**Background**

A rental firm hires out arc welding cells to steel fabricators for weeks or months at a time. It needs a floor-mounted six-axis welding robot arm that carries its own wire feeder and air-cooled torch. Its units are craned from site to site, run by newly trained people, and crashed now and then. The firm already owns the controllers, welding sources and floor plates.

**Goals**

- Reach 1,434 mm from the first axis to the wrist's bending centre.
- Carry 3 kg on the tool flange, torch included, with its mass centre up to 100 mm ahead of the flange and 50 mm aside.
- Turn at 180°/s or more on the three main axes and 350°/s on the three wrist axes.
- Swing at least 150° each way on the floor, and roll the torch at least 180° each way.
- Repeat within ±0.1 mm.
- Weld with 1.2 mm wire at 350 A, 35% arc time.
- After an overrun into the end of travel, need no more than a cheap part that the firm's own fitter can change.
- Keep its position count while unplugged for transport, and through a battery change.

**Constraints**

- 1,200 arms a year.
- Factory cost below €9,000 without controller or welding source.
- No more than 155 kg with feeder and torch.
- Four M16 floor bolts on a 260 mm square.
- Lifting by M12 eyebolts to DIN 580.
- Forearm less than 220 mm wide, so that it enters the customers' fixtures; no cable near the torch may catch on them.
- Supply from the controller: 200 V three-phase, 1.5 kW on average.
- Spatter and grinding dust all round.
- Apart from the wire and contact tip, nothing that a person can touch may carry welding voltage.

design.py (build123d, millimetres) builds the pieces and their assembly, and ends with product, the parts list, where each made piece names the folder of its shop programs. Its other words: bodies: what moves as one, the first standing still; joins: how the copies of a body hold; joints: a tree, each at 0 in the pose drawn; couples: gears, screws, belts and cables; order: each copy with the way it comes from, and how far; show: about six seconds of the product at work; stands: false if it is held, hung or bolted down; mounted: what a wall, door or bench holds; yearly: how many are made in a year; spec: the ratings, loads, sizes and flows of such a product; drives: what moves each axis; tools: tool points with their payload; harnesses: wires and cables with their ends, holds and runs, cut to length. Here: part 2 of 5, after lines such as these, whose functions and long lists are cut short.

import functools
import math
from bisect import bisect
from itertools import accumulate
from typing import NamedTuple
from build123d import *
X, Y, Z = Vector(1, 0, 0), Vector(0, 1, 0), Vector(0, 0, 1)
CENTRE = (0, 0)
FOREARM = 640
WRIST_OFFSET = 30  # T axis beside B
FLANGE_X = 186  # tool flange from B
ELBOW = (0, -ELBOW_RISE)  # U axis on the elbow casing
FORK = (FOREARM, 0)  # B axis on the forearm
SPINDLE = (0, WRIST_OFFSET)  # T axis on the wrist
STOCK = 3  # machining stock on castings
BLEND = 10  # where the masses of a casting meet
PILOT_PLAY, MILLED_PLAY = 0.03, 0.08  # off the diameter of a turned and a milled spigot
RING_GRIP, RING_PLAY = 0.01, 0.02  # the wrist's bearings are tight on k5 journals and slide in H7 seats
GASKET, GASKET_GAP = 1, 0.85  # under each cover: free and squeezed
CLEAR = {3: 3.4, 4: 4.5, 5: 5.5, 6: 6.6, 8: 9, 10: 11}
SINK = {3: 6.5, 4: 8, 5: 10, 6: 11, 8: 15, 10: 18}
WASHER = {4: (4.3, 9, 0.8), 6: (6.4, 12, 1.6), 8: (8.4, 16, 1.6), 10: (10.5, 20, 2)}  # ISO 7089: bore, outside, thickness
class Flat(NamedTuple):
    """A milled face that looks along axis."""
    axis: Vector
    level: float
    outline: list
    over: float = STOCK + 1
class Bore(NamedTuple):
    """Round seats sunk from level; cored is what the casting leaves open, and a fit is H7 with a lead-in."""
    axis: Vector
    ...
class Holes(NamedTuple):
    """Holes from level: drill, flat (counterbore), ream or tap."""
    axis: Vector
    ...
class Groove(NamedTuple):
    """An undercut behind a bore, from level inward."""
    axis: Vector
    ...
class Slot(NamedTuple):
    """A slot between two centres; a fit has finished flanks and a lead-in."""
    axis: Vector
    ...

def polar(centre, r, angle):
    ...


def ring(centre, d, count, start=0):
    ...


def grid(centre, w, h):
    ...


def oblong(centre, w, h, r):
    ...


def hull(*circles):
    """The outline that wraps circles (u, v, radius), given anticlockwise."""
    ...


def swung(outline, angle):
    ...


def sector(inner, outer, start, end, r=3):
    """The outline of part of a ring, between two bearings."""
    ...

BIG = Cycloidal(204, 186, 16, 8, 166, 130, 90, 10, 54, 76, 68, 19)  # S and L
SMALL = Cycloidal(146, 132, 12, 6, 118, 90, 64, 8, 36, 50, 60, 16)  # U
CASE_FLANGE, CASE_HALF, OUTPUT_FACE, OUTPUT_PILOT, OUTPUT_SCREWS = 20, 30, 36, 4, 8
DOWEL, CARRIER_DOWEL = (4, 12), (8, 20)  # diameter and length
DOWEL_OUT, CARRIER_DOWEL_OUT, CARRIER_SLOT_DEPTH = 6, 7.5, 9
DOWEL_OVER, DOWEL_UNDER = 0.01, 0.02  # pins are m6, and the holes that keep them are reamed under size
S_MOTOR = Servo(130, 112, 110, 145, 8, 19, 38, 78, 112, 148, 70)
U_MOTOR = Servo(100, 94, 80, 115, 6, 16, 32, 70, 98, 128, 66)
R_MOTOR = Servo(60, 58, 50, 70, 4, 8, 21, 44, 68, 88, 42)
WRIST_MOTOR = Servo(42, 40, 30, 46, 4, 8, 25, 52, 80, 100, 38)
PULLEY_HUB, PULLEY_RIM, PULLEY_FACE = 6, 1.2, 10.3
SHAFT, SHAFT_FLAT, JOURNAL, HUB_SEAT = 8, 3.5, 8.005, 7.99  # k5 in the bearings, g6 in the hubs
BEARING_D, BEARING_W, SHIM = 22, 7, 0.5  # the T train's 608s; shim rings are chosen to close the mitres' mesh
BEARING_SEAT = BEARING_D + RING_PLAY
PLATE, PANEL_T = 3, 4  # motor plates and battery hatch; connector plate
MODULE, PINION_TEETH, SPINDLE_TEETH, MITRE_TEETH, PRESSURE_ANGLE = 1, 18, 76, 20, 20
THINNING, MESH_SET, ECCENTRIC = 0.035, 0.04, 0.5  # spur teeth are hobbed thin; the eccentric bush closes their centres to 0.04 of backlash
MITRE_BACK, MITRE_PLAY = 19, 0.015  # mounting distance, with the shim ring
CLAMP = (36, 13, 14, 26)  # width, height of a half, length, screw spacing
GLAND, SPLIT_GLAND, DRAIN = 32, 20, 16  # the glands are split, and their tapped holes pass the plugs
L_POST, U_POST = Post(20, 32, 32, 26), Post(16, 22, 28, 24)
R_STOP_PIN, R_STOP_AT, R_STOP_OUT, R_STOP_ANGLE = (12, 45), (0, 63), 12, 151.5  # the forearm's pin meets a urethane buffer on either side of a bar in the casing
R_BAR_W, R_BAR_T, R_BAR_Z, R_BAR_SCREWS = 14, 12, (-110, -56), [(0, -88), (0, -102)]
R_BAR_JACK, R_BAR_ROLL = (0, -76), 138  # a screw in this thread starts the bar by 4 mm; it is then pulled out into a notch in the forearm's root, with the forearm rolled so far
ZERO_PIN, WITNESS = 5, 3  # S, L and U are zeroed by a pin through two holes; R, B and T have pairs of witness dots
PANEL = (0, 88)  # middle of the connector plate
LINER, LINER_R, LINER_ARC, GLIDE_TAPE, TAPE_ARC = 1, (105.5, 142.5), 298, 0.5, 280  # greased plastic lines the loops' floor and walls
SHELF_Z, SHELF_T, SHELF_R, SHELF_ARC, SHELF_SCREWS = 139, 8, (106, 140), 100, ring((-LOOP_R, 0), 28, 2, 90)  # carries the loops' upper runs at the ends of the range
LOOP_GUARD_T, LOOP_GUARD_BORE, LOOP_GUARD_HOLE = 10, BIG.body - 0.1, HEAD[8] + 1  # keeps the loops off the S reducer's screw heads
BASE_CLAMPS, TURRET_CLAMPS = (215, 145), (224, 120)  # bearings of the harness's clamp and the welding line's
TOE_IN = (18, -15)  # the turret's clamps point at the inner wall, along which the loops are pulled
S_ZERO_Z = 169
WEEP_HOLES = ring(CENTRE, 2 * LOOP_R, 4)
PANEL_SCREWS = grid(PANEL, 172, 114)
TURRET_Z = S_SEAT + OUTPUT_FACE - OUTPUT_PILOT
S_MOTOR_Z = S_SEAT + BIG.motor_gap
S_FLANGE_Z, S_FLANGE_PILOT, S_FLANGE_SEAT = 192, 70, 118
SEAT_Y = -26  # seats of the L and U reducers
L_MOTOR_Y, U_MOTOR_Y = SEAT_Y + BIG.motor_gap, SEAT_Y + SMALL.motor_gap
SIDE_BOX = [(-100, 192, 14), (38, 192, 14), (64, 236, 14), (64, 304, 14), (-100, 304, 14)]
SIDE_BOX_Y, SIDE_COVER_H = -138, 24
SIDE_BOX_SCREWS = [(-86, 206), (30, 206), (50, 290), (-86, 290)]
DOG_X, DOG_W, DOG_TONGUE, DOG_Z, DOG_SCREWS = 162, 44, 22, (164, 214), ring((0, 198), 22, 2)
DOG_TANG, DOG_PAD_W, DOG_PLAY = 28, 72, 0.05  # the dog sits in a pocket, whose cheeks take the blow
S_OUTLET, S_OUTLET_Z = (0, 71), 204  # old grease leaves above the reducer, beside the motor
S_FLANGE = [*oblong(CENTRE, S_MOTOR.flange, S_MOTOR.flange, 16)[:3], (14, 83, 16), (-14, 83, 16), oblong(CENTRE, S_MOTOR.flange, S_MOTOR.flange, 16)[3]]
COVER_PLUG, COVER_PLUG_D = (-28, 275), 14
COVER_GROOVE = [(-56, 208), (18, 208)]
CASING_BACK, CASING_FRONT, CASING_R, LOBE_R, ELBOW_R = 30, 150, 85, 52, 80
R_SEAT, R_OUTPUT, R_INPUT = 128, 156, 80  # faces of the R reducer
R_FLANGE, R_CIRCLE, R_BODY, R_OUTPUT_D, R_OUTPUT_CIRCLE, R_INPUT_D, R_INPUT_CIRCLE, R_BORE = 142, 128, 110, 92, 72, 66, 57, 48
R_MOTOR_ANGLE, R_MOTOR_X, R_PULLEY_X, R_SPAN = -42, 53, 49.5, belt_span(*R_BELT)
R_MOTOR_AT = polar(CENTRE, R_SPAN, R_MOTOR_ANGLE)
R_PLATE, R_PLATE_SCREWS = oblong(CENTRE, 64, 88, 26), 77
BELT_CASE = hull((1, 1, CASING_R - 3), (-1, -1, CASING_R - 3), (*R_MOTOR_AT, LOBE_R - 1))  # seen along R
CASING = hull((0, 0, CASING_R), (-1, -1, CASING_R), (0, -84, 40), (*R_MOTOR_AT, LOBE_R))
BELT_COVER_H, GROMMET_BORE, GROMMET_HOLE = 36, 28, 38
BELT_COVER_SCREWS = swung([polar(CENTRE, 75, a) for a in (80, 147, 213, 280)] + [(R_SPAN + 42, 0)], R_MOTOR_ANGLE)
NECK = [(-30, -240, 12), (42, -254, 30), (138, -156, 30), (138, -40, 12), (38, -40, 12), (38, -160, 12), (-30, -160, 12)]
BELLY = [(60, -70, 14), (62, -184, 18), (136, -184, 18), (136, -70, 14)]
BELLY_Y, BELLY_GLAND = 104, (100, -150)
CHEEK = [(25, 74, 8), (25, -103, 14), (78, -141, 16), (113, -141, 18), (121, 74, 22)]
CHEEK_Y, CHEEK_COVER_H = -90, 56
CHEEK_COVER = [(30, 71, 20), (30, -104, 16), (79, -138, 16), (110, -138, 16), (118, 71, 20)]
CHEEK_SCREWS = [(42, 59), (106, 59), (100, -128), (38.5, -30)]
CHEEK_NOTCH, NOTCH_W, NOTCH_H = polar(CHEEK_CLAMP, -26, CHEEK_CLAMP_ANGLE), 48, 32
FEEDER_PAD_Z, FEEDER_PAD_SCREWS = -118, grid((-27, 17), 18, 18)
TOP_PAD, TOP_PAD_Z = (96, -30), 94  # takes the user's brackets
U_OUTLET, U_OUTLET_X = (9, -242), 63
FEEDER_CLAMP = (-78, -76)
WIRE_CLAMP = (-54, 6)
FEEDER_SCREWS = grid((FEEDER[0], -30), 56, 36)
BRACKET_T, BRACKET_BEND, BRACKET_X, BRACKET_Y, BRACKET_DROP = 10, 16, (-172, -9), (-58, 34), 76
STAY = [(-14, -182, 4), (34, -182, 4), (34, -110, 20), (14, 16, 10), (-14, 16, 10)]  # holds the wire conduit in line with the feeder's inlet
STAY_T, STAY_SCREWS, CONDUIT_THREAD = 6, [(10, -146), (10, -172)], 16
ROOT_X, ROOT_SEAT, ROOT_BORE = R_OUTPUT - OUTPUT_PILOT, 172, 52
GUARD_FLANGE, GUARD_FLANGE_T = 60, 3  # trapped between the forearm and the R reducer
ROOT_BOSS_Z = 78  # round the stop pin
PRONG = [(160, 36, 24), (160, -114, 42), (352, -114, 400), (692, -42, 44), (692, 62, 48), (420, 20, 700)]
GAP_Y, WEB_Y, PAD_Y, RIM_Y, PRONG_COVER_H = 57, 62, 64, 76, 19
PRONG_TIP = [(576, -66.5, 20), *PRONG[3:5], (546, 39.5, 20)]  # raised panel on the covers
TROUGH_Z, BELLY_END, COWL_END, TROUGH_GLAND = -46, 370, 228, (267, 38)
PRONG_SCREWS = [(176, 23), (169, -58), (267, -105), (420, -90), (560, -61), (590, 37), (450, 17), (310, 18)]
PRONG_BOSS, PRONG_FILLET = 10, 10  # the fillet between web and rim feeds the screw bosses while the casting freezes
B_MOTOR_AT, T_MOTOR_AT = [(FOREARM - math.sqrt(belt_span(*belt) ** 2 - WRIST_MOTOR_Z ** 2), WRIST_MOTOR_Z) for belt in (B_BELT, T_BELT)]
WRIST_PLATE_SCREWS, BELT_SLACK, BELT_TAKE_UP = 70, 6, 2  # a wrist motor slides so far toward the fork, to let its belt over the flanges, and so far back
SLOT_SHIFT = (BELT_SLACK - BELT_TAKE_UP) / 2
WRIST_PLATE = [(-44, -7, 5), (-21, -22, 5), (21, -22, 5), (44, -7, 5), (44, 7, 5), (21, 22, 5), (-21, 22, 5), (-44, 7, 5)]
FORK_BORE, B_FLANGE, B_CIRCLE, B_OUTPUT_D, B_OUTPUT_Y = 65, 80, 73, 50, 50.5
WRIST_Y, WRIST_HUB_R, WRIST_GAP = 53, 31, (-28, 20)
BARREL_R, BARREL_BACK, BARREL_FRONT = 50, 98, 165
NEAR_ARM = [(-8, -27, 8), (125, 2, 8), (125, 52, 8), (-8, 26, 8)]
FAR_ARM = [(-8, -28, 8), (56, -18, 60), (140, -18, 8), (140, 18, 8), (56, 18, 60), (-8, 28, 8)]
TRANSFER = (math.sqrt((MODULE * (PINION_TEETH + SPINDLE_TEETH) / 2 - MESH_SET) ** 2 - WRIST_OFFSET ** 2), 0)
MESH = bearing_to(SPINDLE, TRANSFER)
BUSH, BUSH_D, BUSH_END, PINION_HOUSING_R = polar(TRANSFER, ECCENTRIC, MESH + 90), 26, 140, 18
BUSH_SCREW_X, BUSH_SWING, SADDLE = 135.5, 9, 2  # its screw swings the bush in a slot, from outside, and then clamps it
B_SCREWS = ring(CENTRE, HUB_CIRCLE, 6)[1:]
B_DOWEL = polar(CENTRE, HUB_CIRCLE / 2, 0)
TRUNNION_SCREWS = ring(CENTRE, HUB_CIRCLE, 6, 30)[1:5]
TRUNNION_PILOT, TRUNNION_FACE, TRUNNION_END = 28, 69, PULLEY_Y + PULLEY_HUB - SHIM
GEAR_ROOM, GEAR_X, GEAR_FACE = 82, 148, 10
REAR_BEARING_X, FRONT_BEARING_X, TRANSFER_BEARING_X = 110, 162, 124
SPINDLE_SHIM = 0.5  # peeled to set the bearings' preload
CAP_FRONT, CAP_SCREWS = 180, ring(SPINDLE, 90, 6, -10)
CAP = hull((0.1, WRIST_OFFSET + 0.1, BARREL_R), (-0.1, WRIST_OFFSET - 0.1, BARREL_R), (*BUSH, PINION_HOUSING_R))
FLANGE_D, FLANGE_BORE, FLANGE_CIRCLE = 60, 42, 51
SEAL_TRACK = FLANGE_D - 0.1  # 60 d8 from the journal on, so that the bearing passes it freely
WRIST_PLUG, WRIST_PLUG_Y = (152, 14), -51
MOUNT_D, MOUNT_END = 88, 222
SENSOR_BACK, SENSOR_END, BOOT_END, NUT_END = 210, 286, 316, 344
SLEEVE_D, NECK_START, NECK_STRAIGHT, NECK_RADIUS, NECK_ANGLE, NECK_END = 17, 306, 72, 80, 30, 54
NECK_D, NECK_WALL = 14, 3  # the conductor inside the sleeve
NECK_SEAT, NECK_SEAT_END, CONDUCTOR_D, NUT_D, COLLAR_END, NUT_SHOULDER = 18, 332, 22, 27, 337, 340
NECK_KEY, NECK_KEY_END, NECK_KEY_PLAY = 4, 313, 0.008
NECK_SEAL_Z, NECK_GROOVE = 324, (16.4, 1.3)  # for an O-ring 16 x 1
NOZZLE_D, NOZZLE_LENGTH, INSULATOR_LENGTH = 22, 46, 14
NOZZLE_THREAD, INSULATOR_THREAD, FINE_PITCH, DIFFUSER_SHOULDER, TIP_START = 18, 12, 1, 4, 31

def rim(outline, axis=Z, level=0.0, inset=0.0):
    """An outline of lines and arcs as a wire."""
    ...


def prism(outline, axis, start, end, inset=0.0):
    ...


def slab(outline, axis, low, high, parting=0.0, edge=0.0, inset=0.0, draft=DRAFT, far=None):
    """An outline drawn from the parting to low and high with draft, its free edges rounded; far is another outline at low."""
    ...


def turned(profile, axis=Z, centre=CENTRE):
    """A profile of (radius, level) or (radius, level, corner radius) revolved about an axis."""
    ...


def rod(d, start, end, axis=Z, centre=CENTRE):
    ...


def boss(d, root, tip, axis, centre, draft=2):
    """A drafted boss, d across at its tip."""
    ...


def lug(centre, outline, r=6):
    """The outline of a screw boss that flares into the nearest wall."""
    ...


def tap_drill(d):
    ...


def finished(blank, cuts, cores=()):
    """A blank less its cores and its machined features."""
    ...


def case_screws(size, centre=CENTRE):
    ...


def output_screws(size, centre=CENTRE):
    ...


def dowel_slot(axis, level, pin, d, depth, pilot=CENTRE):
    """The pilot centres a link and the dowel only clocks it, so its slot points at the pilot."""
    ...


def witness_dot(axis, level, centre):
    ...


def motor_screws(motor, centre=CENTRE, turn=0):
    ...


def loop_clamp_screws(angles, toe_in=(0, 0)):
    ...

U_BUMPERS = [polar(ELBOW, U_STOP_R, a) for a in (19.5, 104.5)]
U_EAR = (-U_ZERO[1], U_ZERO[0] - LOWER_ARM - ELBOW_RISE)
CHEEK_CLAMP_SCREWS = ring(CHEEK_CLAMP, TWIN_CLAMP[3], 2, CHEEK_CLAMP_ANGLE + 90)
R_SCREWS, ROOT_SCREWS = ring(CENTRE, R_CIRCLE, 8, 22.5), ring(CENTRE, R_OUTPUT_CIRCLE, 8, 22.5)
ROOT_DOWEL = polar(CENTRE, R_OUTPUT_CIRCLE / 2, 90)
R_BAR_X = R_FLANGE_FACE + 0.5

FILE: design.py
@functools.cache
def elbow_casing_skin():
    with BuildPart() as hub:
        add(turned([(0, SEAT_Y - STOCK), (ELBOW_R - 1, SEAT_Y - STOCK, 3), (ELBOW_R, 0), (ELBOW_R - 1, U_MOTOR_Y + STOCK, 10), (0, U_MOTOR_Y + STOCK)], Y, ELBOW))
        add(slab(NECK, Y, -21, 22, edge=8))
        fillet(hub.edges(Select.NEW), BLEND / 2)
    with BuildPart() as part:
        add(prism(CASING, X, 0, 200))
        back = CASING_BACK - STOCK - 2.5
        add(slab([(back, -150, 10), (CASING_FRONT, -150, 10), (CASING_FRONT, 110, 10), (back, 110, 10)], Y, -140, 140, draft=1.1), mode=Mode.INTERSECT)
        fillet([e for e in part.edges() if e.bounding_box().min.X > CASING_FRONT - 5 and e.bounding_box().size.Y > 0.01], 8)
        add(slab(BELLY, Y, -10, BELLY_Y, edge=9))
        fillet(part.edges(Select.NEW), BLEND / 2)
        add(hub.part)
        add(slab(CHEEK, Y, CHEEK_Y - STOCK, 0, draft=1.1))
        add(slab(oblong((-25, FEEDER_PAD_Z + STOCK - 17), 40, 34, 5), Y, -22, 35, edge=3))  # feeder pad
        add(slab([(-46, -135, 5), (4, -135, 5), (-5, -96, 12), (-42, -96, 12)], Y, SEAT_Y - STOCK, 0))  # rear stop lug
        add(slab(oblong((TOP_PAD[0], TOP_PAD_Z - 11.5), 22, 30, 4), Y, 2 * TOP_PAD[1], 0, edge=2))
        add(slab(oblong((U_EAR[0], U_EAR[1] + 6), 18, 28, 8), Y, SEAT_Y, 0))  # ear for the zero pin
        add([boss(34, 0, SEAT_Y - STOCK, Y, U_BUMPERS[0]), boss(44, 90, BELLY_Y + 3, Y, BELLY_GLAND)])
    return part.part


@functools.cache
def elbow_casing_cores():
    with BuildPart() as room:  # belt room, motor pocket, reducer bore and wire ways
        neck = R_BODY / 2 - STOCK
        add(turned([(0, -4), (70, -2), (70, 50), (76, 56), (76, 108, 8), (neck, 108), (neck, R_SEAT + STOCK), (69, R_SEAT + STOCK), (69, 180), (0, 183)], X))
        add(prism(swung(oblong((R_SPAN - 20, 0), 108, 88, 26), R_MOTOR_ANGLE), X, 2, R_MOTOR_X - STOCK))
        add(prism(swung(oblong((R_SPAN, 0), 66, 66, 8), R_MOTOR_ANGLE), X, 40, R_MOTOR_X + R_MOTOR.brake + 2))
        add(rod(R_MOTOR.cap + 4, 40, CASING_FRONT - 7.5, X, R_MOTOR_AT))  # a wall stays between the encoder and the R flange's room
        for floor, front, span in ((-146, 118, (-15, 12)), (-175, 130, (8, BELLY_Y - 9))):  # the wall is thick behind the R stop bar
            add(prism([(68, -62, 6), (68, floor, 12), (front, floor, 12), (front, -83, 8), (102, -83, 6), (102, -62, 6)], Y, *span))
        add(prism([(44, -60, 6), (44, -103, 8), (81, -130, 8), (104, -130, 10), (105, -60, 6)], Y, CHEEK_Y + 11, -8))
        add(slab([(45, 50, 12), (47, -72, 12), (107, -84, 12), (107, 50, 12)], Y, CHEEK_Y - 35, -10, -10))
        add(prism(oblong((WIRE_CLAMP[0] - 10, WIRE_CLAMP[1]), 40, 42, 6), X, -10, CASING_BACK + 10), mode=Mode.SUBTRACT)  # ledge for the wrist wires' clamp
    gear = turned([(0, -65), (53, -65), (SMALL.body / 2 - STOCK, SEAT_Y - STOCK), (SMALL.body / 2 - STOCK, 10, 4), (37, 16, 4), (37, U_MOTOR_Y + STOCK), (35, 70), (0, 70)], Y, ELBOW)
    return [room.part, gear]


ELBOW_CASING_CUTS = {
    "U reducer seat": Bore(-Y, SEAT_Y, [ELBOW], 2 * ELBOW_R + 4, 0, SMALL.body - 12, over=STOCK + 1),
    "U reducer pilot": Bore(-Y, SEAT_Y, [ELBOW], SMALL.body, CASE_HALF + 2, SMALL.body - 10, True),
    "U motor pilot": Bore(-Y, U_MOTOR_Y - 21, [ELBOW], U_MOTOR.pilot, 25, 70),
    "U reducer threads": Holes(-Y, SEAT_Y, case_screws(SMALL, ELBOW), 6, 17, "tap"),
    "zero pin hole": Holes(-Y, SEAT_Y - STOCK, [U_EAR], ZERO_PIN, 30, "ream"),
    "bumper seats": Bore(-Y, SEAT_Y, U_BUMPERS, 44, 0, over=STOCK + 1),
    "bumper threads": Holes(-Y, SEAT_Y, U_BUMPERS, U_POST.thread, U_POST.stud + 2, "tap"),
    "cheek face": Flat(-Y, CHEEK_Y, oblong((73, -34), 120, 240, 26)),
    "cheek threads": Holes(-Y, CHEEK_Y, CHEEK_SCREWS + CHEEK_CLAMP_SCREWS, 4, 13, "tap"),
    "U motor seat": Flat(Y, U_MOTOR_Y, oblong(ELBOW, 104, 104, 11)),
    "U motor threads": Holes(Y, U_MOTOR_Y, motor_screws(U_MOTOR, ELBOW), 6, 13, "tap"),
    "grease outlet seat": Bore(X, U_OUTLET_X, [U_OUTLET], 15, 0, over=10),
    "grease outlet": Holes(X, U_OUTLET_X, [U_OUTLET], tap_drill(6), 32),
    "grease outlet thread": Holes(X, U_OUTLET_X, [U_OUTLET], 6, 8, "tap"),
    "gland seat": Bore(Y, BELLY_Y + 1, [BELLY_GLAND], 48, 0, over=STOCK),
    "gland thread": Holes(Y, BELLY_Y + 1, [BELLY_GLAND], GLAND, 14, "tap"),
    "R flange room": Bore(X, CASING_FRONT, [CENTRE], R_FLANGE + 1, CASING_FRONT - R_SEAT, R_BODY - 10, over=1),
    "R reducer pilot": Bore(X, R_SEAT, [CENTRE], R_BODY, 21, R_BODY - 10, True),
    "R reducer threads": Holes(X, R_SEAT, R_SCREWS, 5, 22, "tap"),
    "room for the buffers to bulge": Flat(X, R_BAR_X, oblong((0, -68), 60, 20, 7.5), R_BAR_T),
    "stop bar slot": Slot(X, CASING_FRONT, [(0, -70), (0, R_BAR_Z[0] + R_BAR_W / 2)], R_BAR_W, CASING_FRONT - R_BAR_X),
    "stop bar threads": Holes(X, R_BAR_X, R_BAR_SCREWS, 5, 11, "tap"),
    "back face": Flat(-X, CASING_BACK, [(-104, -95, 11), (6, -95, 11), (54, -126, 11), (136, -126, 11), (136, 96, 11), (-104, 96, 11)], 7),
    "R motor plate seat": Flat(-X, R_MOTOR_X, swung(oblong((R_SPAN - 10, 0), 90, 91, 26), R_MOTOR_ANGLE), R_MOTOR_X - CASING_BACK),
    "R motor plate threads": Holes(-X, R_MOTOR_X, ring(R_MOTOR_AT, R_PLATE_SCREWS, 2, R_MOTOR_ANGLE + 90), 4, 11, "tap"),
    "back threads": Holes(-X, CASING_BACK, BELT_COVER_SCREWS + [p for c in (WIRE_CLAMP, FEEDER_CLAMP) for p in ring(c, CLAMP[3], 2, 90)], 4, 12, "tap"),
    "feeder pad": Flat(Z, FEEDER_PAD_Z, oblong((-28, 23), 66, 50, 11), 27),
    "feeder pad threads": Holes(Z, FEEDER_PAD_Z, FEEDER_PAD_SCREWS, 6, 12, "tap"),
    "top pad": Flat(Z, TOP_PAD_Z, oblong(TOP_PAD, 34, 74, 11)),
    "top pad threads": Holes(Z, TOP_PAD_Z, ring(TOP_PAD, 36, 2, 90), 6, 10, "tap"),
    "witness dot": witness_dot(Z, CASING_R, (CASING_FRONT - 11, 0)),
}


def make_elbow_casing():
    return finished(elbow_casing_skin(), ELBOW_CASING_CUTS, elbow_casing_cores())


# ================================================================ forearm
B_FLANGE_SCREWS = ring(FORK, B_CIRCLE, 8, 22.5)


def plate_pad(centre, margin):
    """The room that a motor plate sweeps."""
    return [(centre[0] + u + math.copysign(margin, u) + (BELT_SLACK if u > 0 else -BELT_TAKE_UP), centre[1] + v + math.copysign(margin, v), r + 2) for u, v, r in WRIST_PLATE]


def prong_pocket(side, motor):
    """The belt's room in a prong, with the bosses and pads that stand in it."""
    floor, top, pad = side * WEB_Y, side * (RIM_Y + STOCK + 1), side * (PAD_Y + 2)
    with BuildPart() as pocket:
        add(slab(PRONG, Y, min(floor, top), max(floor, top), top, PRONG_FILLET, inset=6.5, draft=2))
        add([boss(PRONG_BOSS, side * GAP_Y, top + 2 * side, Y, p) for p in PRONG_SCREWS], mode=Mode.SUBTRACT)
        add(boss(B_FLANGE + 1, side * GAP_Y, pad, Y, FORK), mode=Mode.SUBTRACT)
        add(slab(plate_pad(motor, 0), Y, min(pad, side * GAP_Y), max(pad, side * GAP_Y), side * GAP_Y, draft=3), mode=Mode.SUBTRACT)
    return pocket.part


@functools.cache
def forearm_skin():
    with BuildPart() as part:
        add(slab(PRONG, Y, -RIM_Y - STOCK, RIM_Y + STOCK, draft=1.1))
        add(turned([(0, ROOT_X - STOCK - 1), (68, ROOT_X - 2), (68, 164, 6), (56, 176, 20), (50, COWL_END, 3), (0, COWL_END + 2)], X))  # root flange and cowl
        fillet(part.edges(Select.NEW), BLEND / 2)
        add(slab([(ROOT_X - STOCK, 46, 2), (212, 46, 2), (190, ROOT_BOSS_Z, 12), (ROOT_X - STOCK, ROOT_BOSS_Z, 3)], Y, -16, 16, edge=2))  # boss for the stop pin
        add([prong_pocket(-1, B_MOTOR_AT), prong_pocket(1, T_MOTOR_AT)], mode=Mode.SUBTRACT)
    return part.part


@functools.cache
def forearm_cores():
    wall = ROOT_SEAT + 2
    with BuildPart() as gap:  # between the prongs
        add(prism([(wall, TROUGH_Z, 4), (BELLY_END, TROUGH_Z, 10), (BELLY_END, -140, 6), (720, -70, 20), (720, 85, 20), (COWL_END + 8, 60, 8),
                   (COWL_END + 8, 25, 4), (wall, 25, 4)], Y, -GAP_Y, GAP_Y))
        add([rod(88, wall, COWL_END + 12, X), turned([(0, ROOT_X - 32), (22, ROOT_X - 30), (22, wall + 1), (0, wall + 1)], X)])
        add(turned([(0, -90), (28, -90), (31, 0), (28, 90), (0, 90)], Y, FORK))
    with BuildPart() as belly:  # the wrist motors' room and its four windows
        add(prism([(170, TROUGH_Z - 7, 6), (170, -106, 34), (335, -106, 40), (BELLY_END - 6, -101, 6), (BELLY_END - 6, TROUGH_Z - 7, 6)], Y, -GAP_Y + 1, GAP_Y - 1))
        add([slab(oblong((x + SLOT_SHIFT, z), 56, 47, 5), Y, -90, 90, draft=1.1) for x, z in (B_MOTOR_AT, T_MOTOR_AT)])
    return [gap.part, belly.part]


def prong_cuts(name, axis, motor):
    side = axis.Y
    return {f"{name} rim": Flat(axis, side * RIM_Y, oblong((426, -30), 570, 200, 26)),
            f"{name} cover threads": Holes(axis, side * RIM_Y, PRONG_SCREWS, 4, 10, "tap"),
            f"{name} tip seat": Bore(axis, side * PAD_Y, [FORK], B_FLANGE + 3, 0, over=STOCK),
            f"{name} tip bore": Bore(axis, side * PAD_Y, [FORK], FORK_BORE + RING_PLAY * (side > 0), 8, 54, True),
            f"{name} motor pad": Flat(axis, side * PAD_Y, plate_pad(motor, 1), STOCK),
            f"{name} motor plate threads": Holes(axis, side * PAD_Y, ring((motor[0] + SLOT_SHIFT, motor[1]), WRIST_PLATE_SCREWS, 2), 4, 10, "tap")}


FOREARM_CUTS = {
    **prong_cuts("B side", -Y, B_MOTOR_AT),
    "B reducer threads": Holes(-Y, -PAD_Y, B_FLANGE_SCREWS, 3, 8.5, "tap"),
    **prong_cuts("T side", Y, T_MOTOR_AT),
    "root face": Flat(-X, ROOT_X, oblong((0, 5), 150, 160, 26), 5),
    "root pilot": Bore(-X, ROOT_X, [CENTRE], R_OUTPUT_D, OUTPUT_PILOT, 42, True),
    "guard flange recess": Bore(-X, R_OUTPUT, [CENTRE], GUARD_FLANGE + 0.5, GUARD_FLANGE_T, 42),
    "guard tube seat": Bore(-X, R_OUTPUT + GUARD_FLANGE_T, [CENTRE], ROOT_BORE, 17, 42, True),
    "root screw holes": Holes(-X, R_OUTPUT, ROOT_SCREWS, CLEAR[6], 20),
    "root dowel slot": dowel_slot(-X, R_OUTPUT, ROOT_DOWEL, DOWEL[0], DOWEL_OUT + 1),
    "stop pin hole": Holes(-X, ROOT_X, [R_STOP_AT], R_STOP_PIN[0] - DOWEL_UNDER, R_STOP_PIN[1] - R_STOP_OUT, "ream"),
    "stop bar notch": Flat(-X, ROOT_X + 13, sector(54, 80, 270 - R_BAR_ROLL - 22, 270 - R_BAR_ROLL + 22), 14),
    "root screw seat": Groove(-X, ROOT_SEAT, CENTRE, 85, 4, ROOT_BORE),
    "gland thread": Holes(Z, TROUGH_Z, [TROUGH_GLAND], SPLIT_GLAND, 10, "tap"),
    "R witness dot": witness_dot(Z, ROOT_BOSS_Z, (ROOT_X + 5, 0)),
    "B witness dot": witness_dot(-Z, -51.5, (FOREARM, -GAP_Y - 4)),
}


def make_forearm():
    return finished(forearm_skin(), FOREARM_CUTS, forearm_cores())

# ================================================================ wrist body
@functools.cache
def wrist_body_skin():
    with BuildPart() as part:
        add(turned([(0, BARREL_BACK - 2), (BARREL_R, BARREL_BACK, 12), (BARREL_R, BARREL_FRONT + 2.5), (0, BARREL_FRONT + 4)], X, SPINDLE))
        add(slab(NEAR_ARM, Y, -48, 0, edge=5))
        add(slab(FAR_ARM, Y, 0, 52, edge=5))
        add(slab([(112, -20, 8), (BARREL_FRONT + 3.5, -20, 4), (BARREL_FRONT + 3.5, 22, 4), (112, 22, 8)], Y, 0, 60, draft=1.1)
            & prism(hull((-10, 1, 21), (*BUSH, PINION_HOUSING_R), (26, 16, 18)), X, 100, 180))  # pinion housing
        add(turned([(0, -WRIST_Y - 2), (WRIST_HUB_R, -WRIST_Y - 2), (WRIST_HUB_R + 1.2, 0), (WRIST_HUB_R, WRIST_Y + 2), (0, WRIST_Y + 2)], Y))
        add(boss(18, 0, WRIST_PLUG_Y - 2, Y, WRIST_PLUG))
    return part.part


@functools.cache
def wrist_body_cores():
    with BuildPart() as core:  # the torch cable's way
        add(prism([(-55, WRIST_GAP[0], 4), (BARREL_BACK + 1, WRIST_GAP[0], 6), (BARREL_BACK + 1, WRIST_GAP[1], 6), (-55, WRIST_GAP[1], 4)], Z, -55, 100))
        add(turned([(0, 84), (22, 84), (29, BARREL_BACK + 2), (29, GEAR_X - 1), (38, GEAR_X - 1), (38, 195), (0, 197)], X, SPINDLE))
    return [core.part]


WRIST_BODY_CUTS = {
    "front face": Flat(X, BARREL_FRONT, oblong((3, WRIST_OFFSET), 130, 130, 26), 5),
    "gear room": Bore(X, BARREL_FRONT, [SPINDLE], GEAR_ROOM, 21, 54, True),
    "spindle way": Bore(X, BARREL_FRONT - 21, [SPINDLE], 74, 27, 54),
    "rear bearing seat": Bore(X, REAR_BEARING_X + 7, [SPINDLE], 65 + RING_PLAY, 7, 54, True),
    "pinion room": Bore(X, BARREL_FRONT, [BUSH], BUSH_D + 2, 21),
    "bush seat": Bore(X, BARREL_FRONT - 21, [BUSH], BUSH_D, 20, fit=True),
    "transfer shaft way": Holes(X, TRANSFER_BEARING_X, [TRANSFER], BEARING_D + 1, TRANSFER_BEARING_X - 28),
    "transfer bearing seat": Holes(X, 28, [TRANSFER], BEARING_SEAT, 21, "ream"),
    "bush screw slot": Slot(Y, BUSH[0] + PINION_HOUSING_R + 1, ring((BUSH_SCREW_X, BUSH[1]), BUSH_SWING, 2, 90), 5, 9),
    "cap threads": Holes(X, BARREL_FRONT, CAP_SCREWS, 4, 11, "tap"),
    "trunnion face": Bore(Y, WRIST_Y, [CENTRE], 68, 0, over=STOCK),
    "mitre room": Bore(Y, WRIST_Y, [CENTRE], TRUNNION_PILOT, 29, fit=True),
    "trunnion threads": Holes(Y, WRIST_Y, TRUNNION_SCREWS, 4, 10, "tap"),
    "driver ways and screw seats": Holes(Y, WRIST_Y, B_SCREWS, WASHER[4][1] + 0.5, WRIST_Y - WRIST_GAP[0] + 1, "flat"),
    "B face": Bore(-Y, -WRIST_Y, [CENTRE], 68, 0, over=STOCK),
    "B pilot": Bore(-Y, -WRIST_Y, [CENTRE], B_OUTPUT_D, WRIST_Y - B_OUTPUT_Y, fit=True),
    "B screw holes": Holes(-Y, -B_OUTPUT_Y, B_SCREWS, CLEAR[4], 23),
    "B dowel hole": Holes(-Y, -B_OUTPUT_Y, [B_DOWEL], DOWEL[0], DOWEL_OUT + 1, "ream"),
    "witness dot": witness_dot(-Y, -48, (60, 0)),
    "grease plug seat": Bore(-Y, WRIST_PLUG_Y, [WRIST_PLUG], 22, 0, over=STOCK),
    "grease plug thread": Holes(-Y, WRIST_PLUG_Y, [WRIST_PLUG], 8, 17, "tap"),
}


def make_wrist_body():
    return finished(wrist_body_skin(), WRIST_BODY_CUTS, wrist_body_cores())


# ================================================================ covers
class Cover(NamedTuple):
    """A dished cover: it looks along axis from its rim at level; its screw heads sit grip above the rim."""
    outline: list
    axis: Vector
    level: float
    height: float
    edge: float
    inset: float
    screws: list
    grip: float
    panel: list = ()


def on_gasket(outline, axis, face, height, edge, inset, screws, grip, panel=()):
    """A cover whose height and grip count from the face that its gasket lies on."""
    return Cover(outline, axis, face + sum(axis) * GASKET_GAP, height - GASKET_GAP, edge, inset, screws, grip - GASKET_GAP, panel)


COVER_WALL, COVER_STOCK, COVER_PANEL = 4, 2, 1.5
B_COVER, T_COVER = (on_gasket(PRONG, Y * side, side * RIM_Y, PRONG_COVER_H, 10, 1.5, PRONG_SCREWS, 12, PRONG_TIP) for side in (-1, 1))
TURRET_COVER = on_gasket(SIDE_BOX, -Y, SIDE_BOX_Y, SIDE_COVER_H, 7, 3.6, SIDE_BOX_SCREWS, 17)
ELBOW_COVER = on_gasket(CHEEK_COVER, -Y, CHEEK_Y, CHEEK_COVER_H, 12, 0, CHEEK_SCREWS, 30)
BELT_COVER = on_gasket(BELT_CASE, -X, CASING_BACK, BELT_COVER_H, 14, 0, BELT_COVER_SCREWS, 20)


def cover_skin(cover):
    out = sum(cover.axis)
    lip, top = cover.level - out * COVER_STOCK, cover.level + out * cover.height
    with BuildPart() as part:
        add(slab(cover.outline, cover.axis * out, min(lip, top), max(lip, top), lip, cover.edge, cover.inset))
        if cover.panel:
            add(slab(cover.panel, cover.axis * out, *sorted((top, top + out * COVER_PANEL)), top, inset=cover.inset + cover.edge + 1, draft=50))
    return part.part


def cover_core(cover):
    out = sum(cover.axis)
    axis, lip, roof = cover.axis * out, cover.level - out * COVER_STOCK, cover.level + out * (cover.height - COVER_WALL)
    with BuildPart() as room:
        add(slab(cover.outline, axis, min(lip, roof), max(lip, roof), lip, cover.edge - COVER_WALL, cover.inset + COVER_WALL))
        add([slab(lug(p, cover.outline), axis, min(lip, roof), max(lip, roof), roof, draft=1) for p in cover.screws], mode=Mode.SUBTRACT)
    return room.part


def cover_cuts(cover):
    top = cover.level + sum(cover.axis) * cover.height
    us, vs, _ = zip(*cover.outline)
    return {"rim": Flat(-cover.axis, cover.level, oblong(((min(us) + max(us)) / 2, (min(vs) + max(vs)) / 2), max(us) - min(us) + 20, max(vs) - min(vs) + 20, 26), COVER_STOCK + 1),
            "screw holes": Holes(-cover.axis, cover.level, cover.screws, CLEAR[4], cover.grip + 1),
            "counterbores": Holes(cover.axis, top, cover.screws, SINK[4], cover.height - cover.grip, "flat", 1)}


B_COVER_CUTS, T_COVER_CUTS = cover_cuts(B_COVER), cover_cuts(T_COVER)
TURRET_COVER_CUTS = {**cover_cuts(TURRET_COVER), "spare cable hole": Holes(-Y, SIDE_BOX_Y - SIDE_COVER_H, [COVER_PLUG], COVER_PLUG_D, COVER_WALL + 1),
                     "groove": Slot(-Y, SIDE_BOX_Y - SIDE_COVER_H, COVER_GROOVE, 5, 1.5)}
ELBOW_COVER_CUTS = {**cover_cuts(ELBOW_COVER), "loom notch": Bore(Y, CHEEK_Y, [CHEEK_NOTCH], NOTCH_W, NOTCH_H)}
BELT_COVER_CUTS = {**cover_cuts(BELT_COVER), "torch cable hole": Bore(X, CASING_BACK - BELT_COVER_H + COVER_WALL, [CENTRE], GROMMET_HOLE, COVER_WALL + 0.5, over=1)}


def make_b_belt_cover():
    return finished(cover_skin(B_COVER), B_COVER_CUTS, [cover_core(B_COVER)])


def make_t_belt_cover():
    return finished(cover_skin(T_COVER), T_COVER_CUTS, [cover_core(T_COVER)])


def make_turret_cover():
    return finished(cover_skin(TURRET_COVER), TURRET_COVER_CUTS, [cover_core(TURRET_COVER)])


def make_elbow_cover():
    return finished(cover_skin(ELBOW_COVER), ELBOW_COVER_CUTS, [cover_core(ELBOW_COVER)])


def make_r_belt_cover():
    return finished(cover_skin(BELT_COVER), BELT_COVER_CUTS, [cover_core(BELT_COVER)])


def gasket(cover, notches=()):
    """Follows a cover's rim and its screw bosses."""
    with BuildPart() as part:
        with BuildSketch():
            add(Face(rim(cover.outline, inset=cover.inset)))
            add(Face(rim(cover.outline, inset=cover.inset + COVER_WALL)) - [Face(rim(lug(p, cover.outline))) for p in cover.screws], mode=Mode.SUBTRACT)
            for centre, d in [*((p, CLEAR[4]) for p in cover.screws), *notches]:
                with Locations(centre):
                    Circle(d / 2, mode=Mode.SUBTRACT)
        extrude(amount=GASKET, dir=Z)
    return part.part


def make_prong_gasket():
    return gasket(B_COVER)


def make_turret_gasket():
    return gasket(TURRET_COVER)


def make_elbow_gasket():
    return gasket(ELBOW_COVER, [(CHEEK_NOTCH, NOTCH_W)])


def make_r_belt_gasket():
    return gasket(BELT_COVER)


# ================================================================ guides of the S loops
SHELF = sector(*SHELF_R, 180 - SHELF_ARC / 2, 180 + SHELF_ARC / 2)
ROOF = sector(*LINER_R, TURRET_CLAMPS[0] - 360 - 6, TURRET_CLAMPS[1] + 6)  # shuts the turret's hollow, whose rib would catch a loop
LOOP_SHELF_CUTS = {"screw holes": Holes(Z, SHELF_T, SHELF_SCREWS, CLEAR[4], SHELF_T + 0.5), "counterbores": Holes(Z, SHELF_T, SHELF_SCREWS, SINK[4], 4.5, "flat")}


def make_loop_shelf():
    return finished(prism(SHELF, Z, 0, SHELF_T), LOOP_SHELF_CUTS)


def make_loop_guard():
    with BuildPart() as part:
        with BuildSketch():
            Circle(BIG.flange / 2)
            Circle(LOOP_GUARD_BORE / 2, mode=Mode.SUBTRACT)
            with Locations(*case_screws(BIG)):
                Circle(LOOP_GUARD_HOLE / 2, mode=Mode.SUBTRACT)
        extrude(amount=LOOP_GUARD_T)
    return part.part


def make_loop_roof():
    return fused(prism(ROOF, Z, 0, LINER), less=rods(CLEAR[4], 0, LINER, loop_clamp_screws(TURRET_CLAMPS, TOE_IN)))


def make_floor_liner():
    with BuildPart() as part:
        with BuildSketch():
            add(Face(rim(sector(*LINER_R, -LINER_ARC / 2, LINER_ARC / 2))))
            for centres, d in ((loop_clamp_screws(BASE_CLAMPS), CLEAR[4]), (WEEP_HOLES, 8)):
                with Locations(*centres):
                    Circle(d / 2, mode=Mode.SUBTRACT)
        extrude(amount=LINER)
    return part.part


def make_glide_tape(low, high):
    """A length of tape on a round wall; low and high are (radius, level) of its edges, on the face toward the axis."""
    with BuildPart() as part:
        with BuildSketch(Plane.XZ.rotated((0, 0, -TAPE_ARC / 2))):
            Polygon(low, (low[0] + GLIDE_TAPE, low[1]), (high[0] + GLIDE_TAPE, high[1]), high, align=None)
        revolve(axis=Axis.Z, revolution_arc=TAPE_ARC)
    return part.part


# ================================================================ sheet metal
MULTIPOLES, MULTIPOLE_FLANGE, MULTIPOLE_WINDOW, MULTIPOLE_SCREWS = [(-47, 60), (-47, 114)], (93, 43), (65, 35), (83, 32)  # power, signal; size 10B housings
WELD_STUD, GAS_INLET, FEEDER_SOCKET = (19, 48), (52, 36), (71, 56)
WELD_SHANK, WELD_COLLAR, WELD_KEY = 26, 36, 5  # 35-50 panel socket, whose key takes the plug's twist
PANEL_OUTLINE = oblong(PANEL, 190, 134, 8)
PANEL_HOLES = [(polar(WELD_STUD, WELD_SHANK / 2, 90), WELD_KEY), (WELD_STUD, WELD_SHANK), (GAS_INLET, 12), (FEEDER_SOCKET, 16)]
EARTH_BAR, EARTH_BAR_SCREWS, EARTH_BAR_H, EARTH_WAYS, EARTH_PITCH = (-38, 32), 44, 9, 8, 4
BOARD, BOARD_SIZE, BOARD_HOLES, BOARD_T, STANDOFF = (45, 106), (80, 46), (72, 38), 1.6, 8
HATCH, HATCH_WINDOW, HATCH_SCREWS = oblong(BOARD, 88, 72, 10), oblong(BOARD, BOARD_SIZE[0] + 2, BOARD_SIZE[1] + 2, 2), grid(BOARD, 56, 60)
SOCKET_SCREWS = [p for c in MULTIPOLES for p in grid(c, *MULTIPOLE_SCREWS)]
PANEL_THREADS = HATCH_SCREWS + ring(EARTH_BAR, EARTH_BAR_SCREWS, 2) + SOCKET_SCREWS
R_SLOT, WRIST_SLOT = 3, BELT_SLACK + BELT_TAKE_UP  # travel of the motor plates


def make_connector_plate():
    with BuildPart() as part:
        with BuildSketch():
            add(Face(rim(PANEL_OUTLINE)))
            add(Face(rim(HATCH_WINDOW)), mode=Mode.SUBTRACT)
            with Locations(*MULTIPOLES):
                RectangleRounded(*MULTIPOLE_WINDOW, 2, mode=Mode.SUBTRACT)
            for centres, d in [*(([c], d) for c, d in PANEL_HOLES), (PANEL_SCREWS, CLEAR[5]), (PANEL_THREADS, 4)]:
                with Locations(*centres):
                    Circle(d / 2, mode=Mode.SUBTRACT)
        extrude(amount=PANEL_T)
    return part.part


def make_battery_hatch():
    with BuildPart() as part:
        with BuildSketch():
            add(Face(rim(HATCH)))
            for centres, d in ((HATCH_SCREWS, CLEAR[4]), (grid(BOARD, *BOARD_HOLES), 3)):
                with Locations(*centres):
                    Circle(d / 2, mode=Mode.SUBTRACT)
        extrude(amount=PLATE)
    return part.part


def motor_plate(outline, motor, slots, travel):
    with BuildPart() as part:
        with BuildSketch():
            add(Face(rim(outline)))
            Circle(motor.pilot / 2 + 0.15, mode=Mode.SUBTRACT)
            with Locations(*motor_screws(motor)):
                Circle(CLEAR[motor.thread] / 2, mode=Mode.SUBTRACT)
            with Locations(*slots):
                SlotCenterToCenter(travel, CLEAR[4], mode=Mode.SUBTRACT)
        extrude(amount=PLATE)
    return part.part


R_PLATE_SLOTS, WRIST_PLATE_SLOTS = ring(CENTRE, R_PLATE_SCREWS, 2, 90), ring(CENTRE, WRIST_PLATE_SCREWS, 2)


def make_r_motor_plate():
    return motor_plate(R_PLATE, R_MOTOR, R_PLATE_SLOTS, R_SLOT)


def make_wrist_motor_plate():
    return motor_plate(WRIST_PLATE, WRIST_MOTOR, WRIST_PLATE_SLOTS, WRIST_SLOT)


BRACKET_NOTCH = (-70, 0)  # clears the stop lug and the lower arm


def make_feeder_bracket():
    (back, front), top = BRACKET_X, FEEDER_PAD_Z + BRACKET_T
    with BuildPart() as part:
        add(prism([(front, top), (back, top, BRACKET_BEND + BRACKET_T), (back, top - BRACKET_DROP), (back + BRACKET_T, top - BRACKET_DROP),
                   (back + BRACKET_T, FEEDER_PAD_Z, BRACKET_BEND), (front, FEEDER_PAD_Z)], Y, *BRACKET_Y))
        add(prism([(BRACKET_NOTCH[0], -99), (0, -99), (0, BRACKET_NOTCH[1]), (*BRACKET_NOTCH, 6)], Z, FEEDER_PAD_Z, top), mode=Mode.SUBTRACT)
        add([rod(CLEAR[6], FEEDER_PAD_Z, top, Z, p) for p in FEEDER_PAD_SCREWS + FEEDER_SCREWS], mode=Mode.SUBTRACT)
        add([rod(6, back, back + BRACKET_T, X, p) for p in STAY_SCREWS], mode=Mode.SUBTRACT)
    return part.part


def make_conduit_stay():
    with BuildPart() as part:
        with BuildSketch():
            add(Face(rim(STAY)))
            Circle(CONDUIT_THREAD / 2 + 0.15, mode=Mode.SUBTRACT)
            with Locations(*STAY_SCREWS):
                Circle(CLEAR[6] / 2, mode=Mode.SUBTRACT)
        extrude(amount=STAY_T)
    return part.part


def make_battery_board():
    with BuildPart() as part:
        with BuildSketch():
            Rectangle(*BOARD_SIZE)
            with GridLocations(*BOARD_HOLES, 2, 2):
                Circle(1.6, mode=Mode.SUBTRACT)
            with Locations((23.25, 5), (-23.25, 17)):  # rivets of the cell holder
                Circle(1.32, mode=Mode.SUBTRACT)
        extrude(amount=BOARD_T)
    return part.part


# ================================================================ milled pieces
DOG, DOG_T, DOG_SHOULDER, DOG_SINK = oblong((0, sum(DOG_Z) / 2), DOG_W - DOG_PLAY, DOG_Z[1] - DOG_Z[0], 3), 16, TURRET_Z, 10.5
STOP_DOG_CUTS = {
    **{f"notch {k}": Flat(Z, -1, oblong((side * (DOG_TONGUE / 2 + 10), DOG_SHOULDER - 13), 20, 26, 4.5), DOG_T + 1) for k, side in enumerate((-1, 1), 1)},
    "screw holes": Holes(Z, DOG_T, DOG_SCREWS, CLEAR[10], DOG_T + DOG_TANG + 0.5),
    "counterbores": Holes(Z, DOG_T, DOG_SCREWS, SINK[10], DOG_SINK, "flat"),
    "zero pin hole": Holes(Z, DOG_T, [(0, S_ZERO_Z)], ZERO_PIN, DOG_T + 0.5, "ream"),
    "step over the drum": Flat(-Z, 0, oblong((0, DOG_SHOULDER - 14), DOG_W + 26, 28, 11), DOG_TANG),
    **{f"corner relief {k}": Flat(-Z, 7 - DOG_TANG, oblong((side * (DOG_W / 2 + 1.5), DOG_SCREWS[0][1]), 16, 56, 6.5), 7) for k, side in enumerate((-1, 1), 1)},
}


def make_stop_dog():
    return finished(prism(DOG, Z, -DOG_TANG, DOG_T), STOP_DOG_CUTS)


R_BAR = [(side * (R_BAR_W - DOG_PLAY) / 2, z, r) for side, z, r in ((-1, R_BAR_Z[0] + 0.5, 6.5), (1, R_BAR_Z[0] + 0.5, 6.5), (1, R_BAR_Z[1], 0.5), (-1, R_BAR_Z[1], 0.5))]
R_STOP_BAR_CUTS = {"screw holes": Holes(Z, R_BAR_T, R_BAR_SCREWS, CLEAR[5], R_BAR_T + 0.5), "counterbores": Holes(Z, R_BAR_T, R_BAR_SCREWS, SINK[5], 5, "flat"),
                   "forcing thread": Holes(Z, R_BAR_T, [R_BAR_JACK], 5, R_BAR_T + 0.5, "tap")}
R_BUFFER_R = (57, 71)
R_BUFFER = [*((R_BAR[1][0], -math.sqrt(r ** 2 - R_BAR[1][0] ** 2), 1) for r in R_BUFFER_R),
            *((*polar(CENTRE, r, 90 - R_STOP_ANGLE - math.degrees(math.asin(R_STOP_PIN[0] / 2 / r))), 1) for r in R_BUFFER_R[::-1])]


def make_r_stop_bar():
    return finished(prism(R_BAR, Z, 0, R_BAR_T), R_STOP_BAR_CUTS)


def make_r_stop_buffer():
    """95 Shore A; it takes about 20 J at half its length and 5 kN."""
    with BuildPart() as part:
        with BuildSketch():
            add(Face(rim(R_BUFFER)))
        extrude(amount=R_BAR_T)
    return part.part


S_FLANGE_LEVELS, S_FLANGE_NOSE = (S_FLANGE_Z - 5, S_FLANGE_Z, S_FLANGE_Z + 5), S_FLANGE[3][1]
S_FLANGE_CUTS = {
    "input gear passage": Bore(-Z, S_FLANGE_LEVELS[0], [CENTRE], 60, 25),
    "screw holes": Holes(-Z, S_FLANGE_Z, output_screws(BIG), CLEAR[10], 10),
    "motor pilot": Bore(Z, S_MOTOR_Z, [CENTRE], S_MOTOR.pilot, 6, fit=True),
    "counterbores": Holes(Z, S_MOTOR_Z, output_screws(BIG), WASHER[10][1] + 1, 16 + WASHER[10][2], "flat"),
    "motor threads": Holes(Z, S_MOTOR_Z, motor_screws(S_MOTOR), 8, 22, "tap"),
    "grease outlet": Holes(Z, S_MOTOR_Z, [S_OUTLET], 6, 8, "tap"),
    "grease way": Holes(Y, S_FLANGE_NOSE, [(0, S_OUTLET_Z)], tap_drill(8), 53.5),
    "grease way thread": Holes(Y, S_FLANGE_NOSE, [(0, S_OUTLET_Z)], 8, 6, "tap"),
}


def make_s_motor_flange():
    low, seat, plate = S_FLANGE_LEVELS
    with BuildPart() as blank:
        add(prism(S_FLANGE, Z, plate, S_MOTOR_Z))
        add([rod(S_FLANGE_SEAT, seat, plate), rod(S_FLANGE_PILOT - MILLED_PLAY, low, seat)])
    return finished(blank.part, S_FLANGE_CUTS)


SEAL_D, SEAL_W = 74, 5
WRIST_CAP_CUTS = {
    "spindle way": Bore(-Z, FRONT_BEARING_X, [SPINDLE], 71.5, CAP_FRONT - FRONT_BEARING_X + 0.5),
    "bearing seat": Bore(-Z, FRONT_BEARING_X, [SPINDLE], 78 + RING_PLAY, 10 + SPINDLE_SHIM, 70, True),
    "screw holes": Holes(-Z, BARREL_FRONT, CAP_SCREWS, CLEAR[4], CAP_FRONT - BARREL_FRONT),
    "seal seat": Bore(Z, CAP_FRONT, [SPINDLE], SEAL_D, SEAL_W, 70, True),
    "counterbores": Holes(Z, CAP_FRONT, CAP_SCREWS, 7.6, 4.5, "flat"),
    "witness dot": witness_dot(Z, CAP_FRONT, polar(SPINDLE, BARREL_R - 3, 90)),
}


def make_wrist_cap():
    with BuildPart() as blank:
        add(prism(CAP, Z, BARREL_FRONT, CAP_FRONT))
        add(rod(GEAR_ROOM - MILLED_PLAY, FRONT_BEARING_X, BARREL_FRONT, Z, SPINDLE))
    return finished(blank.part, WRIST_CAP_CUTS)


# ================================================================ turned pieces
class Lathe(NamedTuple):
    """Outside and inside of a turned piece as (diameter, z), with z rising."""
    outside: list
    inside: list


def lathed(shape):
    return turned([(d / 2, z) for d, z in shape.outside + shape.inside[::-1]])


def involute_gear(teeth, start, end):
    """A spur gear with a tooth on +x."""
    pitch = MODULE * teeth / 2
    base, tip, root = pitch * math.cos(math.radians(PRESSURE_ANGLE)), pitch + MODULE, pitch - 1.25 * MODULE
    unwound = lambda r: math.degrees(math.tan(a := math.acos(min(base / r, 1))) - a)
    half = lambda r: math.degrees((math.pi * MODULE / 2 - THINNING) / (2 * pitch)) + unwound(pitch) - unwound(r)
    with BuildPart() as gear:
        with BuildSketch(Plane.XY.offset(start)):
            with BuildLine(mode=Mode.PRIVATE) as tooth:
                at = lambda r, side, turn=0: polar(CENTRE, r, turn + side * half(r))
                for side in (-1, 1):
                    ThreePointArc(at(root, side), at(pitch - 0.4 * MODULE, side), at(pitch, side))
                    ThreePointArc(at(pitch, side), at(pitch + MODULE / 2, side), at(tip, side))
                Line(at(tip, -1), at(tip, 1))
                Line(at(root, 1), at(root, -1, 360 / teeth))
            add(Face(Wire([edge.rotate(Axis.Z, 360 * k / teeth) for k in range(teeth) for edge in tooth.edges()])))
        extrude(amount=end - start, dir=Z)
    return gear.part


def toothed(shape, teeth, start, end):
    with BuildPart() as part:
        add(lathed(shape))
        add(rod(MODULE * teeth + 6, start, end) - involute_gear(teeth, start, end), mode=Mode.SUBTRACT)
    return part.part


SPINDLE_TIP, PINION_TIP, GEAR_END = MODULE * (SPINDLE_TEETH + 2), MODULE * (PINION_TEETH + 2), GEAR_X + GEAR_FACE
REAR_JOURNAL, FRONT_JOURNAL, JOURNAL_END = 50 + RING_GRIP, FLANGE_D + RING_GRIP, FRONT_BEARING_X + 10
SPINDLE_SHAPE = Lathe([(49, 108), (REAR_JOURNAL, 108.5), (REAR_JOURNAL, REAR_BEARING_X + 7), (54, REAR_BEARING_X + 7), (54, GEAR_X), (SPINDLE_TIP, GEAR_X), (SPINDLE_TIP, GEAR_END), (64, GEAR_END),
                       (64, FRONT_BEARING_X), (FRONT_JOURNAL, FRONT_BEARING_X), (FRONT_JOURNAL, JOURNAL_END), (SEAL_TRACK, JOURNAL_END), (SEAL_TRACK, FLANGE_X - 1), (FLANGE_D - 1, FLANGE_X)],
                      [(FLANGE_BORE + 4, 108), (FLANGE_BORE, 112), (FLANGE_BORE, FLANGE_X - 0.5), (FLANGE_BORE + 1, FLANGE_X)])
FLANGE_SCREWS, SENSOR_SCREWS, FLANGE_DOWEL = ring(CENTRE, FLANGE_CIRCLE, 6, 30), ring(CENTRE, 56, 3), (-FLANGE_CIRCLE / 2, 0)
SPINDLE_CUTS = {"tool flange threads": Holes(Z, FLANGE_X, FLANGE_SCREWS, 4, 10, "tap"), "locating pin hole": Holes(Z, FLANGE_X, [FLANGE_DOWEL], DOWEL[0], DOWEL_OUT + 1, "ream")}
PINION_HUB, PINION_SCREW, PINION_KEY = TRANSFER_BEARING_X + BEARING_W, 143.5, GEAR_X + GEAR_FACE / 2
PINION_SHAPE = Lathe([(12, PINION_HUB), (12, PINION_HUB + 0.5), (14.6, PINION_HUB + 1.8), (14.6, GEAR_X - 1), (PINION_TIP, GEAR_X - 1), (PINION_TIP, GEAR_END + 1)],
                     [(SHAFT, PINION_HUB), (SHAFT, GEAR_END + 1)])
PINION_CUTS = {"set screw thread": Holes(Y, 7.5, [(0, PINION_SCREW)], 4, 5.5, "tap")}
BUSH_BORE = polar(CENTRE, -ECCENTRIC, MESH + 90)
BUSH_SHAPE = Lathe([(BUSH_D - 1, TRANSFER_BEARING_X), (BUSH_D - 0.02, TRANSFER_BEARING_X + 0.5), (BUSH_D - 0.02, BUSH_END)], [(12, TRANSFER_BEARING_X), (12, BUSH_END)])
BUSH_CUTS = {"hub way": Bore(-Z, TRANSFER_BEARING_X, [BUSH_BORE], 15.6, BUSH_END - TRANSFER_BEARING_X + 0.5), "bearing seat": Bore(-Z, TRANSFER_BEARING_X, [BUSH_BORE], BEARING_SEAT, BEARING_W, fit=True),
             "clamp thread": Holes(X, BUSH_D / 2, [(0, BUSH_SCREW_X)], 4, 7, "tap")}
MITRE_BEARING_Y = TRANSFER[0] + MITRE_BACK
TRUNNION_SHAPE = Lathe([(TRUNNION_PILOT - 1, 49), (TRUNNION_PILOT - PILOT_PLAY, 49.5), (TRUNNION_PILOT - PILOT_PLAY, WRIST_Y), (49, WRIST_Y), (REAR_JOURNAL, WRIST_Y + 0.5), (REAR_JOURNAL, PAD_Y),
                        (54, PAD_Y), (54, TRUNNION_FACE - 0.5), (53, TRUNNION_FACE), (30, TRUNNION_FACE), (30, TRUNNION_END - 0.5), (29, TRUNNION_END)],
                       [(BEARING_D + 1, 49), (BEARING_D + 1, MITRE_BEARING_Y - 1), (BEARING_SEAT, MITRE_BEARING_Y), (BEARING_SEAT, MITRE_BEARING_Y + BEARING_W), (18, MITRE_BEARING_Y + BEARING_W),
                        (18, TRUNNION_END - BEARING_W), (BEARING_SEAT, TRUNNION_END - BEARING_W), (BEARING_SEAT, TRUNNION_END - 0.4), (BEARING_D + 0.8, TRUNNION_END)])
TRUNNION_CUTS = {"screw holes": Holes(Z, TRUNNION_FACE, TRUNNION_SCREWS, CLEAR[4], TRUNNION_FACE - WRIST_Y + 0.5), "counterbores": Holes(Z, TRUNNION_FACE, TRUNNION_SCREWS, SINK[4], 4.5, "flat")}
TRUNNION_SPACER_SHAPE = Lathe([(54, WRIST_Y), (54, GAP_Y)], [(50.1, WRIST_Y), (50.1, GAP_Y)])
SLEEVE_START = R_PULLEY_X - PULLEY_HUB
R_SLEEVE_SHAPE = Lathe([(51, SLEEVE_START - 3), (52 - PILOT_PLAY, SLEEVE_START - 2.5), (52 - PILOT_PLAY, SLEEVE_START), (R_INPUT_D, SLEEVE_START), (R_INPUT_D, R_INPUT - 6),
                        (71, R_INPUT - 3), (71, R_INPUT + 3)],
                       [(R_BORE, SLEEVE_START - 3), (R_BORE, R_INPUT), (R_INPUT_D, R_INPUT), (R_INPUT_D, R_INPUT + 2.5), (R_INPUT_D + 1, R_INPUT + 3)])
R_INPUT_SCREWS = ring(CENTRE, R_INPUT_CIRCLE, 4)
R_SLEEVE_CUTS = {"screw holes, front half": Holes(Z, R_INPUT, R_INPUT_SCREWS, CLEAR[3], 20), "screw holes, rear half": Holes(-Z, SLEEVE_START, R_INPUT_SCREWS, CLEAR[3], 20)}
GUARD_TUBE_SHAPE = Lathe([(45, 29), (46, 29.5), (46, R_OUTPUT + 0.2), (GUARD_FLANGE, R_OUTPUT + 0.2), (GUARD_FLANGE, R_OUTPUT + GUARD_FLANGE_T),
                          (ROOT_BORE + 0.08, R_OUTPUT + GUARD_FLANGE_T), (ROOT_BORE + 0.08, ROOT_SEAT), (ROOT_BORE - 1, ROOT_SEAT + 2)],
                         [(43, 29), (40, 30.5), (40, ROOT_SEAT - 2), (47, ROOT_SEAT + 2)])

TORCH_MOUNT_SHAPE = Lathe([(MOUNT_D - 2, FLANGE_X - 4), (MOUNT_D, FLANGE_X - 3), (MOUNT_D, 204), (MOUNT_D - 8, 206), (MOUNT_D - 10, MOUNT_END - 5), (66, MOUNT_END)],
                          [(FLANGE_D + 1, FLANGE_X - 4), (FLANGE_D, FLANGE_X - 3.5), (FLANGE_D, FLANGE_X), (40, FLANGE_X), (40, MOUNT_END - 0.5), (41, MOUNT_END)])
TORCH_MOUNT_CUTS = {"screw holes": Holes(Z, MOUNT_END, FLANGE_SCREWS, CLEAR[4], MOUNT_END - FLANGE_X + 0.5), "counterbores": Holes(Z, MOUNT_END, FLANGE_SCREWS, SINK[4], 14, "flat"),
                    "sensor threads": Holes(Z, MOUNT_END, SENSOR_SCREWS, 4, 11, "tap"),
                    "sensor dowel hole": Holes(Z, MOUNT_END, [FLANGE_DOWEL], DOWEL[0] - DOWEL_UNDER, DOWEL[1] - DOWEL_OUT, "ream"),
                    "flange dowel hole": Holes(-Z, FLANGE_X, [FLANGE_DOWEL], DOWEL[0] - DOWEL_UNDER, DOWEL[1] - DOWEL_OUT, "ream"),
                    "witness dot": witness_dot(-X, -MOUNT_D / 2, (0, FLANGE_X))}
NUT_START, NUT_THREAD, NUT_HOLE = BOOT_END + 4, 14, SLEEVE_D + 0.8
NECK_NUT_SHAPE = Lathe([(33, NUT_START), (35, NUT_START + 1), (35, NUT_END - 5), (28, NUT_END)],
                       [(NUT_D, NUT_START), (NUT_D, NUT_START + NUT_THREAD), (tap_drill(NUT_D), NUT_START + NUT_THREAD), (tap_drill(NUT_D), NUT_SHOULDER), (NUT_HOLE, NUT_SHOULDER), (NUT_HOLE, NUT_END)])
NECK_NUT_CUTS = {f"spanner flat {k}": Flat(axis, 16 * axis.X, oblong((0, NUT_END - 13), 30, 44, 7), 2) for k, axis in enumerate((X, -X), 1)}
COLLAR_D = NECK_SEAT - 0.02
NECK_COLLAR_SHAPE = Lathe([(NECK_SEAT - 1, NECK_START), (COLLAR_D, NECK_START + 0.5), (COLLAR_D, NECK_SEAL_Z), (NECK_GROOVE[0], NECK_SEAL_Z), (NECK_GROOVE[0], NECK_SEAL_Z + NECK_GROOVE[1]),
                           (COLLAR_D, NECK_SEAL_Z + NECK_GROOVE[1]), (COLLAR_D, NECK_SEAT_END), (CONDUCTOR_D, NECK_SEAT_END), (CONDUCTOR_D, COLLAR_END)],
                          [(NECK_D + 0.1, NECK_START), (NECK_D + 0.1, COLLAR_END)])
NECK_COLLAR_CUTS = {"key slot": Slot(X, NECK_SEAT / 2, [(0, NECK_START - 3), (0, NECK_KEY_END + 1)], NECK_KEY, 2.5)}  # it clocks the bend
INSULATOR_END, NOZZLE_TIP, INSULATOR_SEAT = INSULATOR_LENGTH + 9, INSULATOR_LENGTH + NOZZLE_LENGTH, (DIFFUSER_SHOULDER + 1.6, 12)
# The diffuser's shoulder seats on the neck, and the insulator is screwed tight against its other side
DIFFUSER_SHAPE = Lathe([(8, -13), (10, -12), (10, -3), (8, -3), (8, 0), (NECK_D, 0), (NECK_D, DIFFUSER_SHOULDER), (10.6, DIFFUSER_SHOULDER), (10.6, INSULATOR_SEAT[0]),
                        (INSULATOR_THREAD, INSULATOR_SEAT[0]), (INSULATOR_THREAD, INSULATOR_SEAT[1] - 0.7), (10.6, INSULATOR_SEAT[1]), (10.6, 38)],
                       [(5, -13), (5, TIP_START - 2), (6, TIP_START - 2), (6, 38)])
DIFFUSER_CUTS = {"gas ports": Holes(X, 5.5, [(0, 27)], 2.5, 11), **{f"spanner flat {k}": Flat(axis, 4.5 * axis.X, oblong((0, 39), 20, 14, 4.5), 1) for k, axis in enumerate((X, -X), 1)}}
NOZZLE_BORE = NOZZLE_THREAD - FINE_PITCH
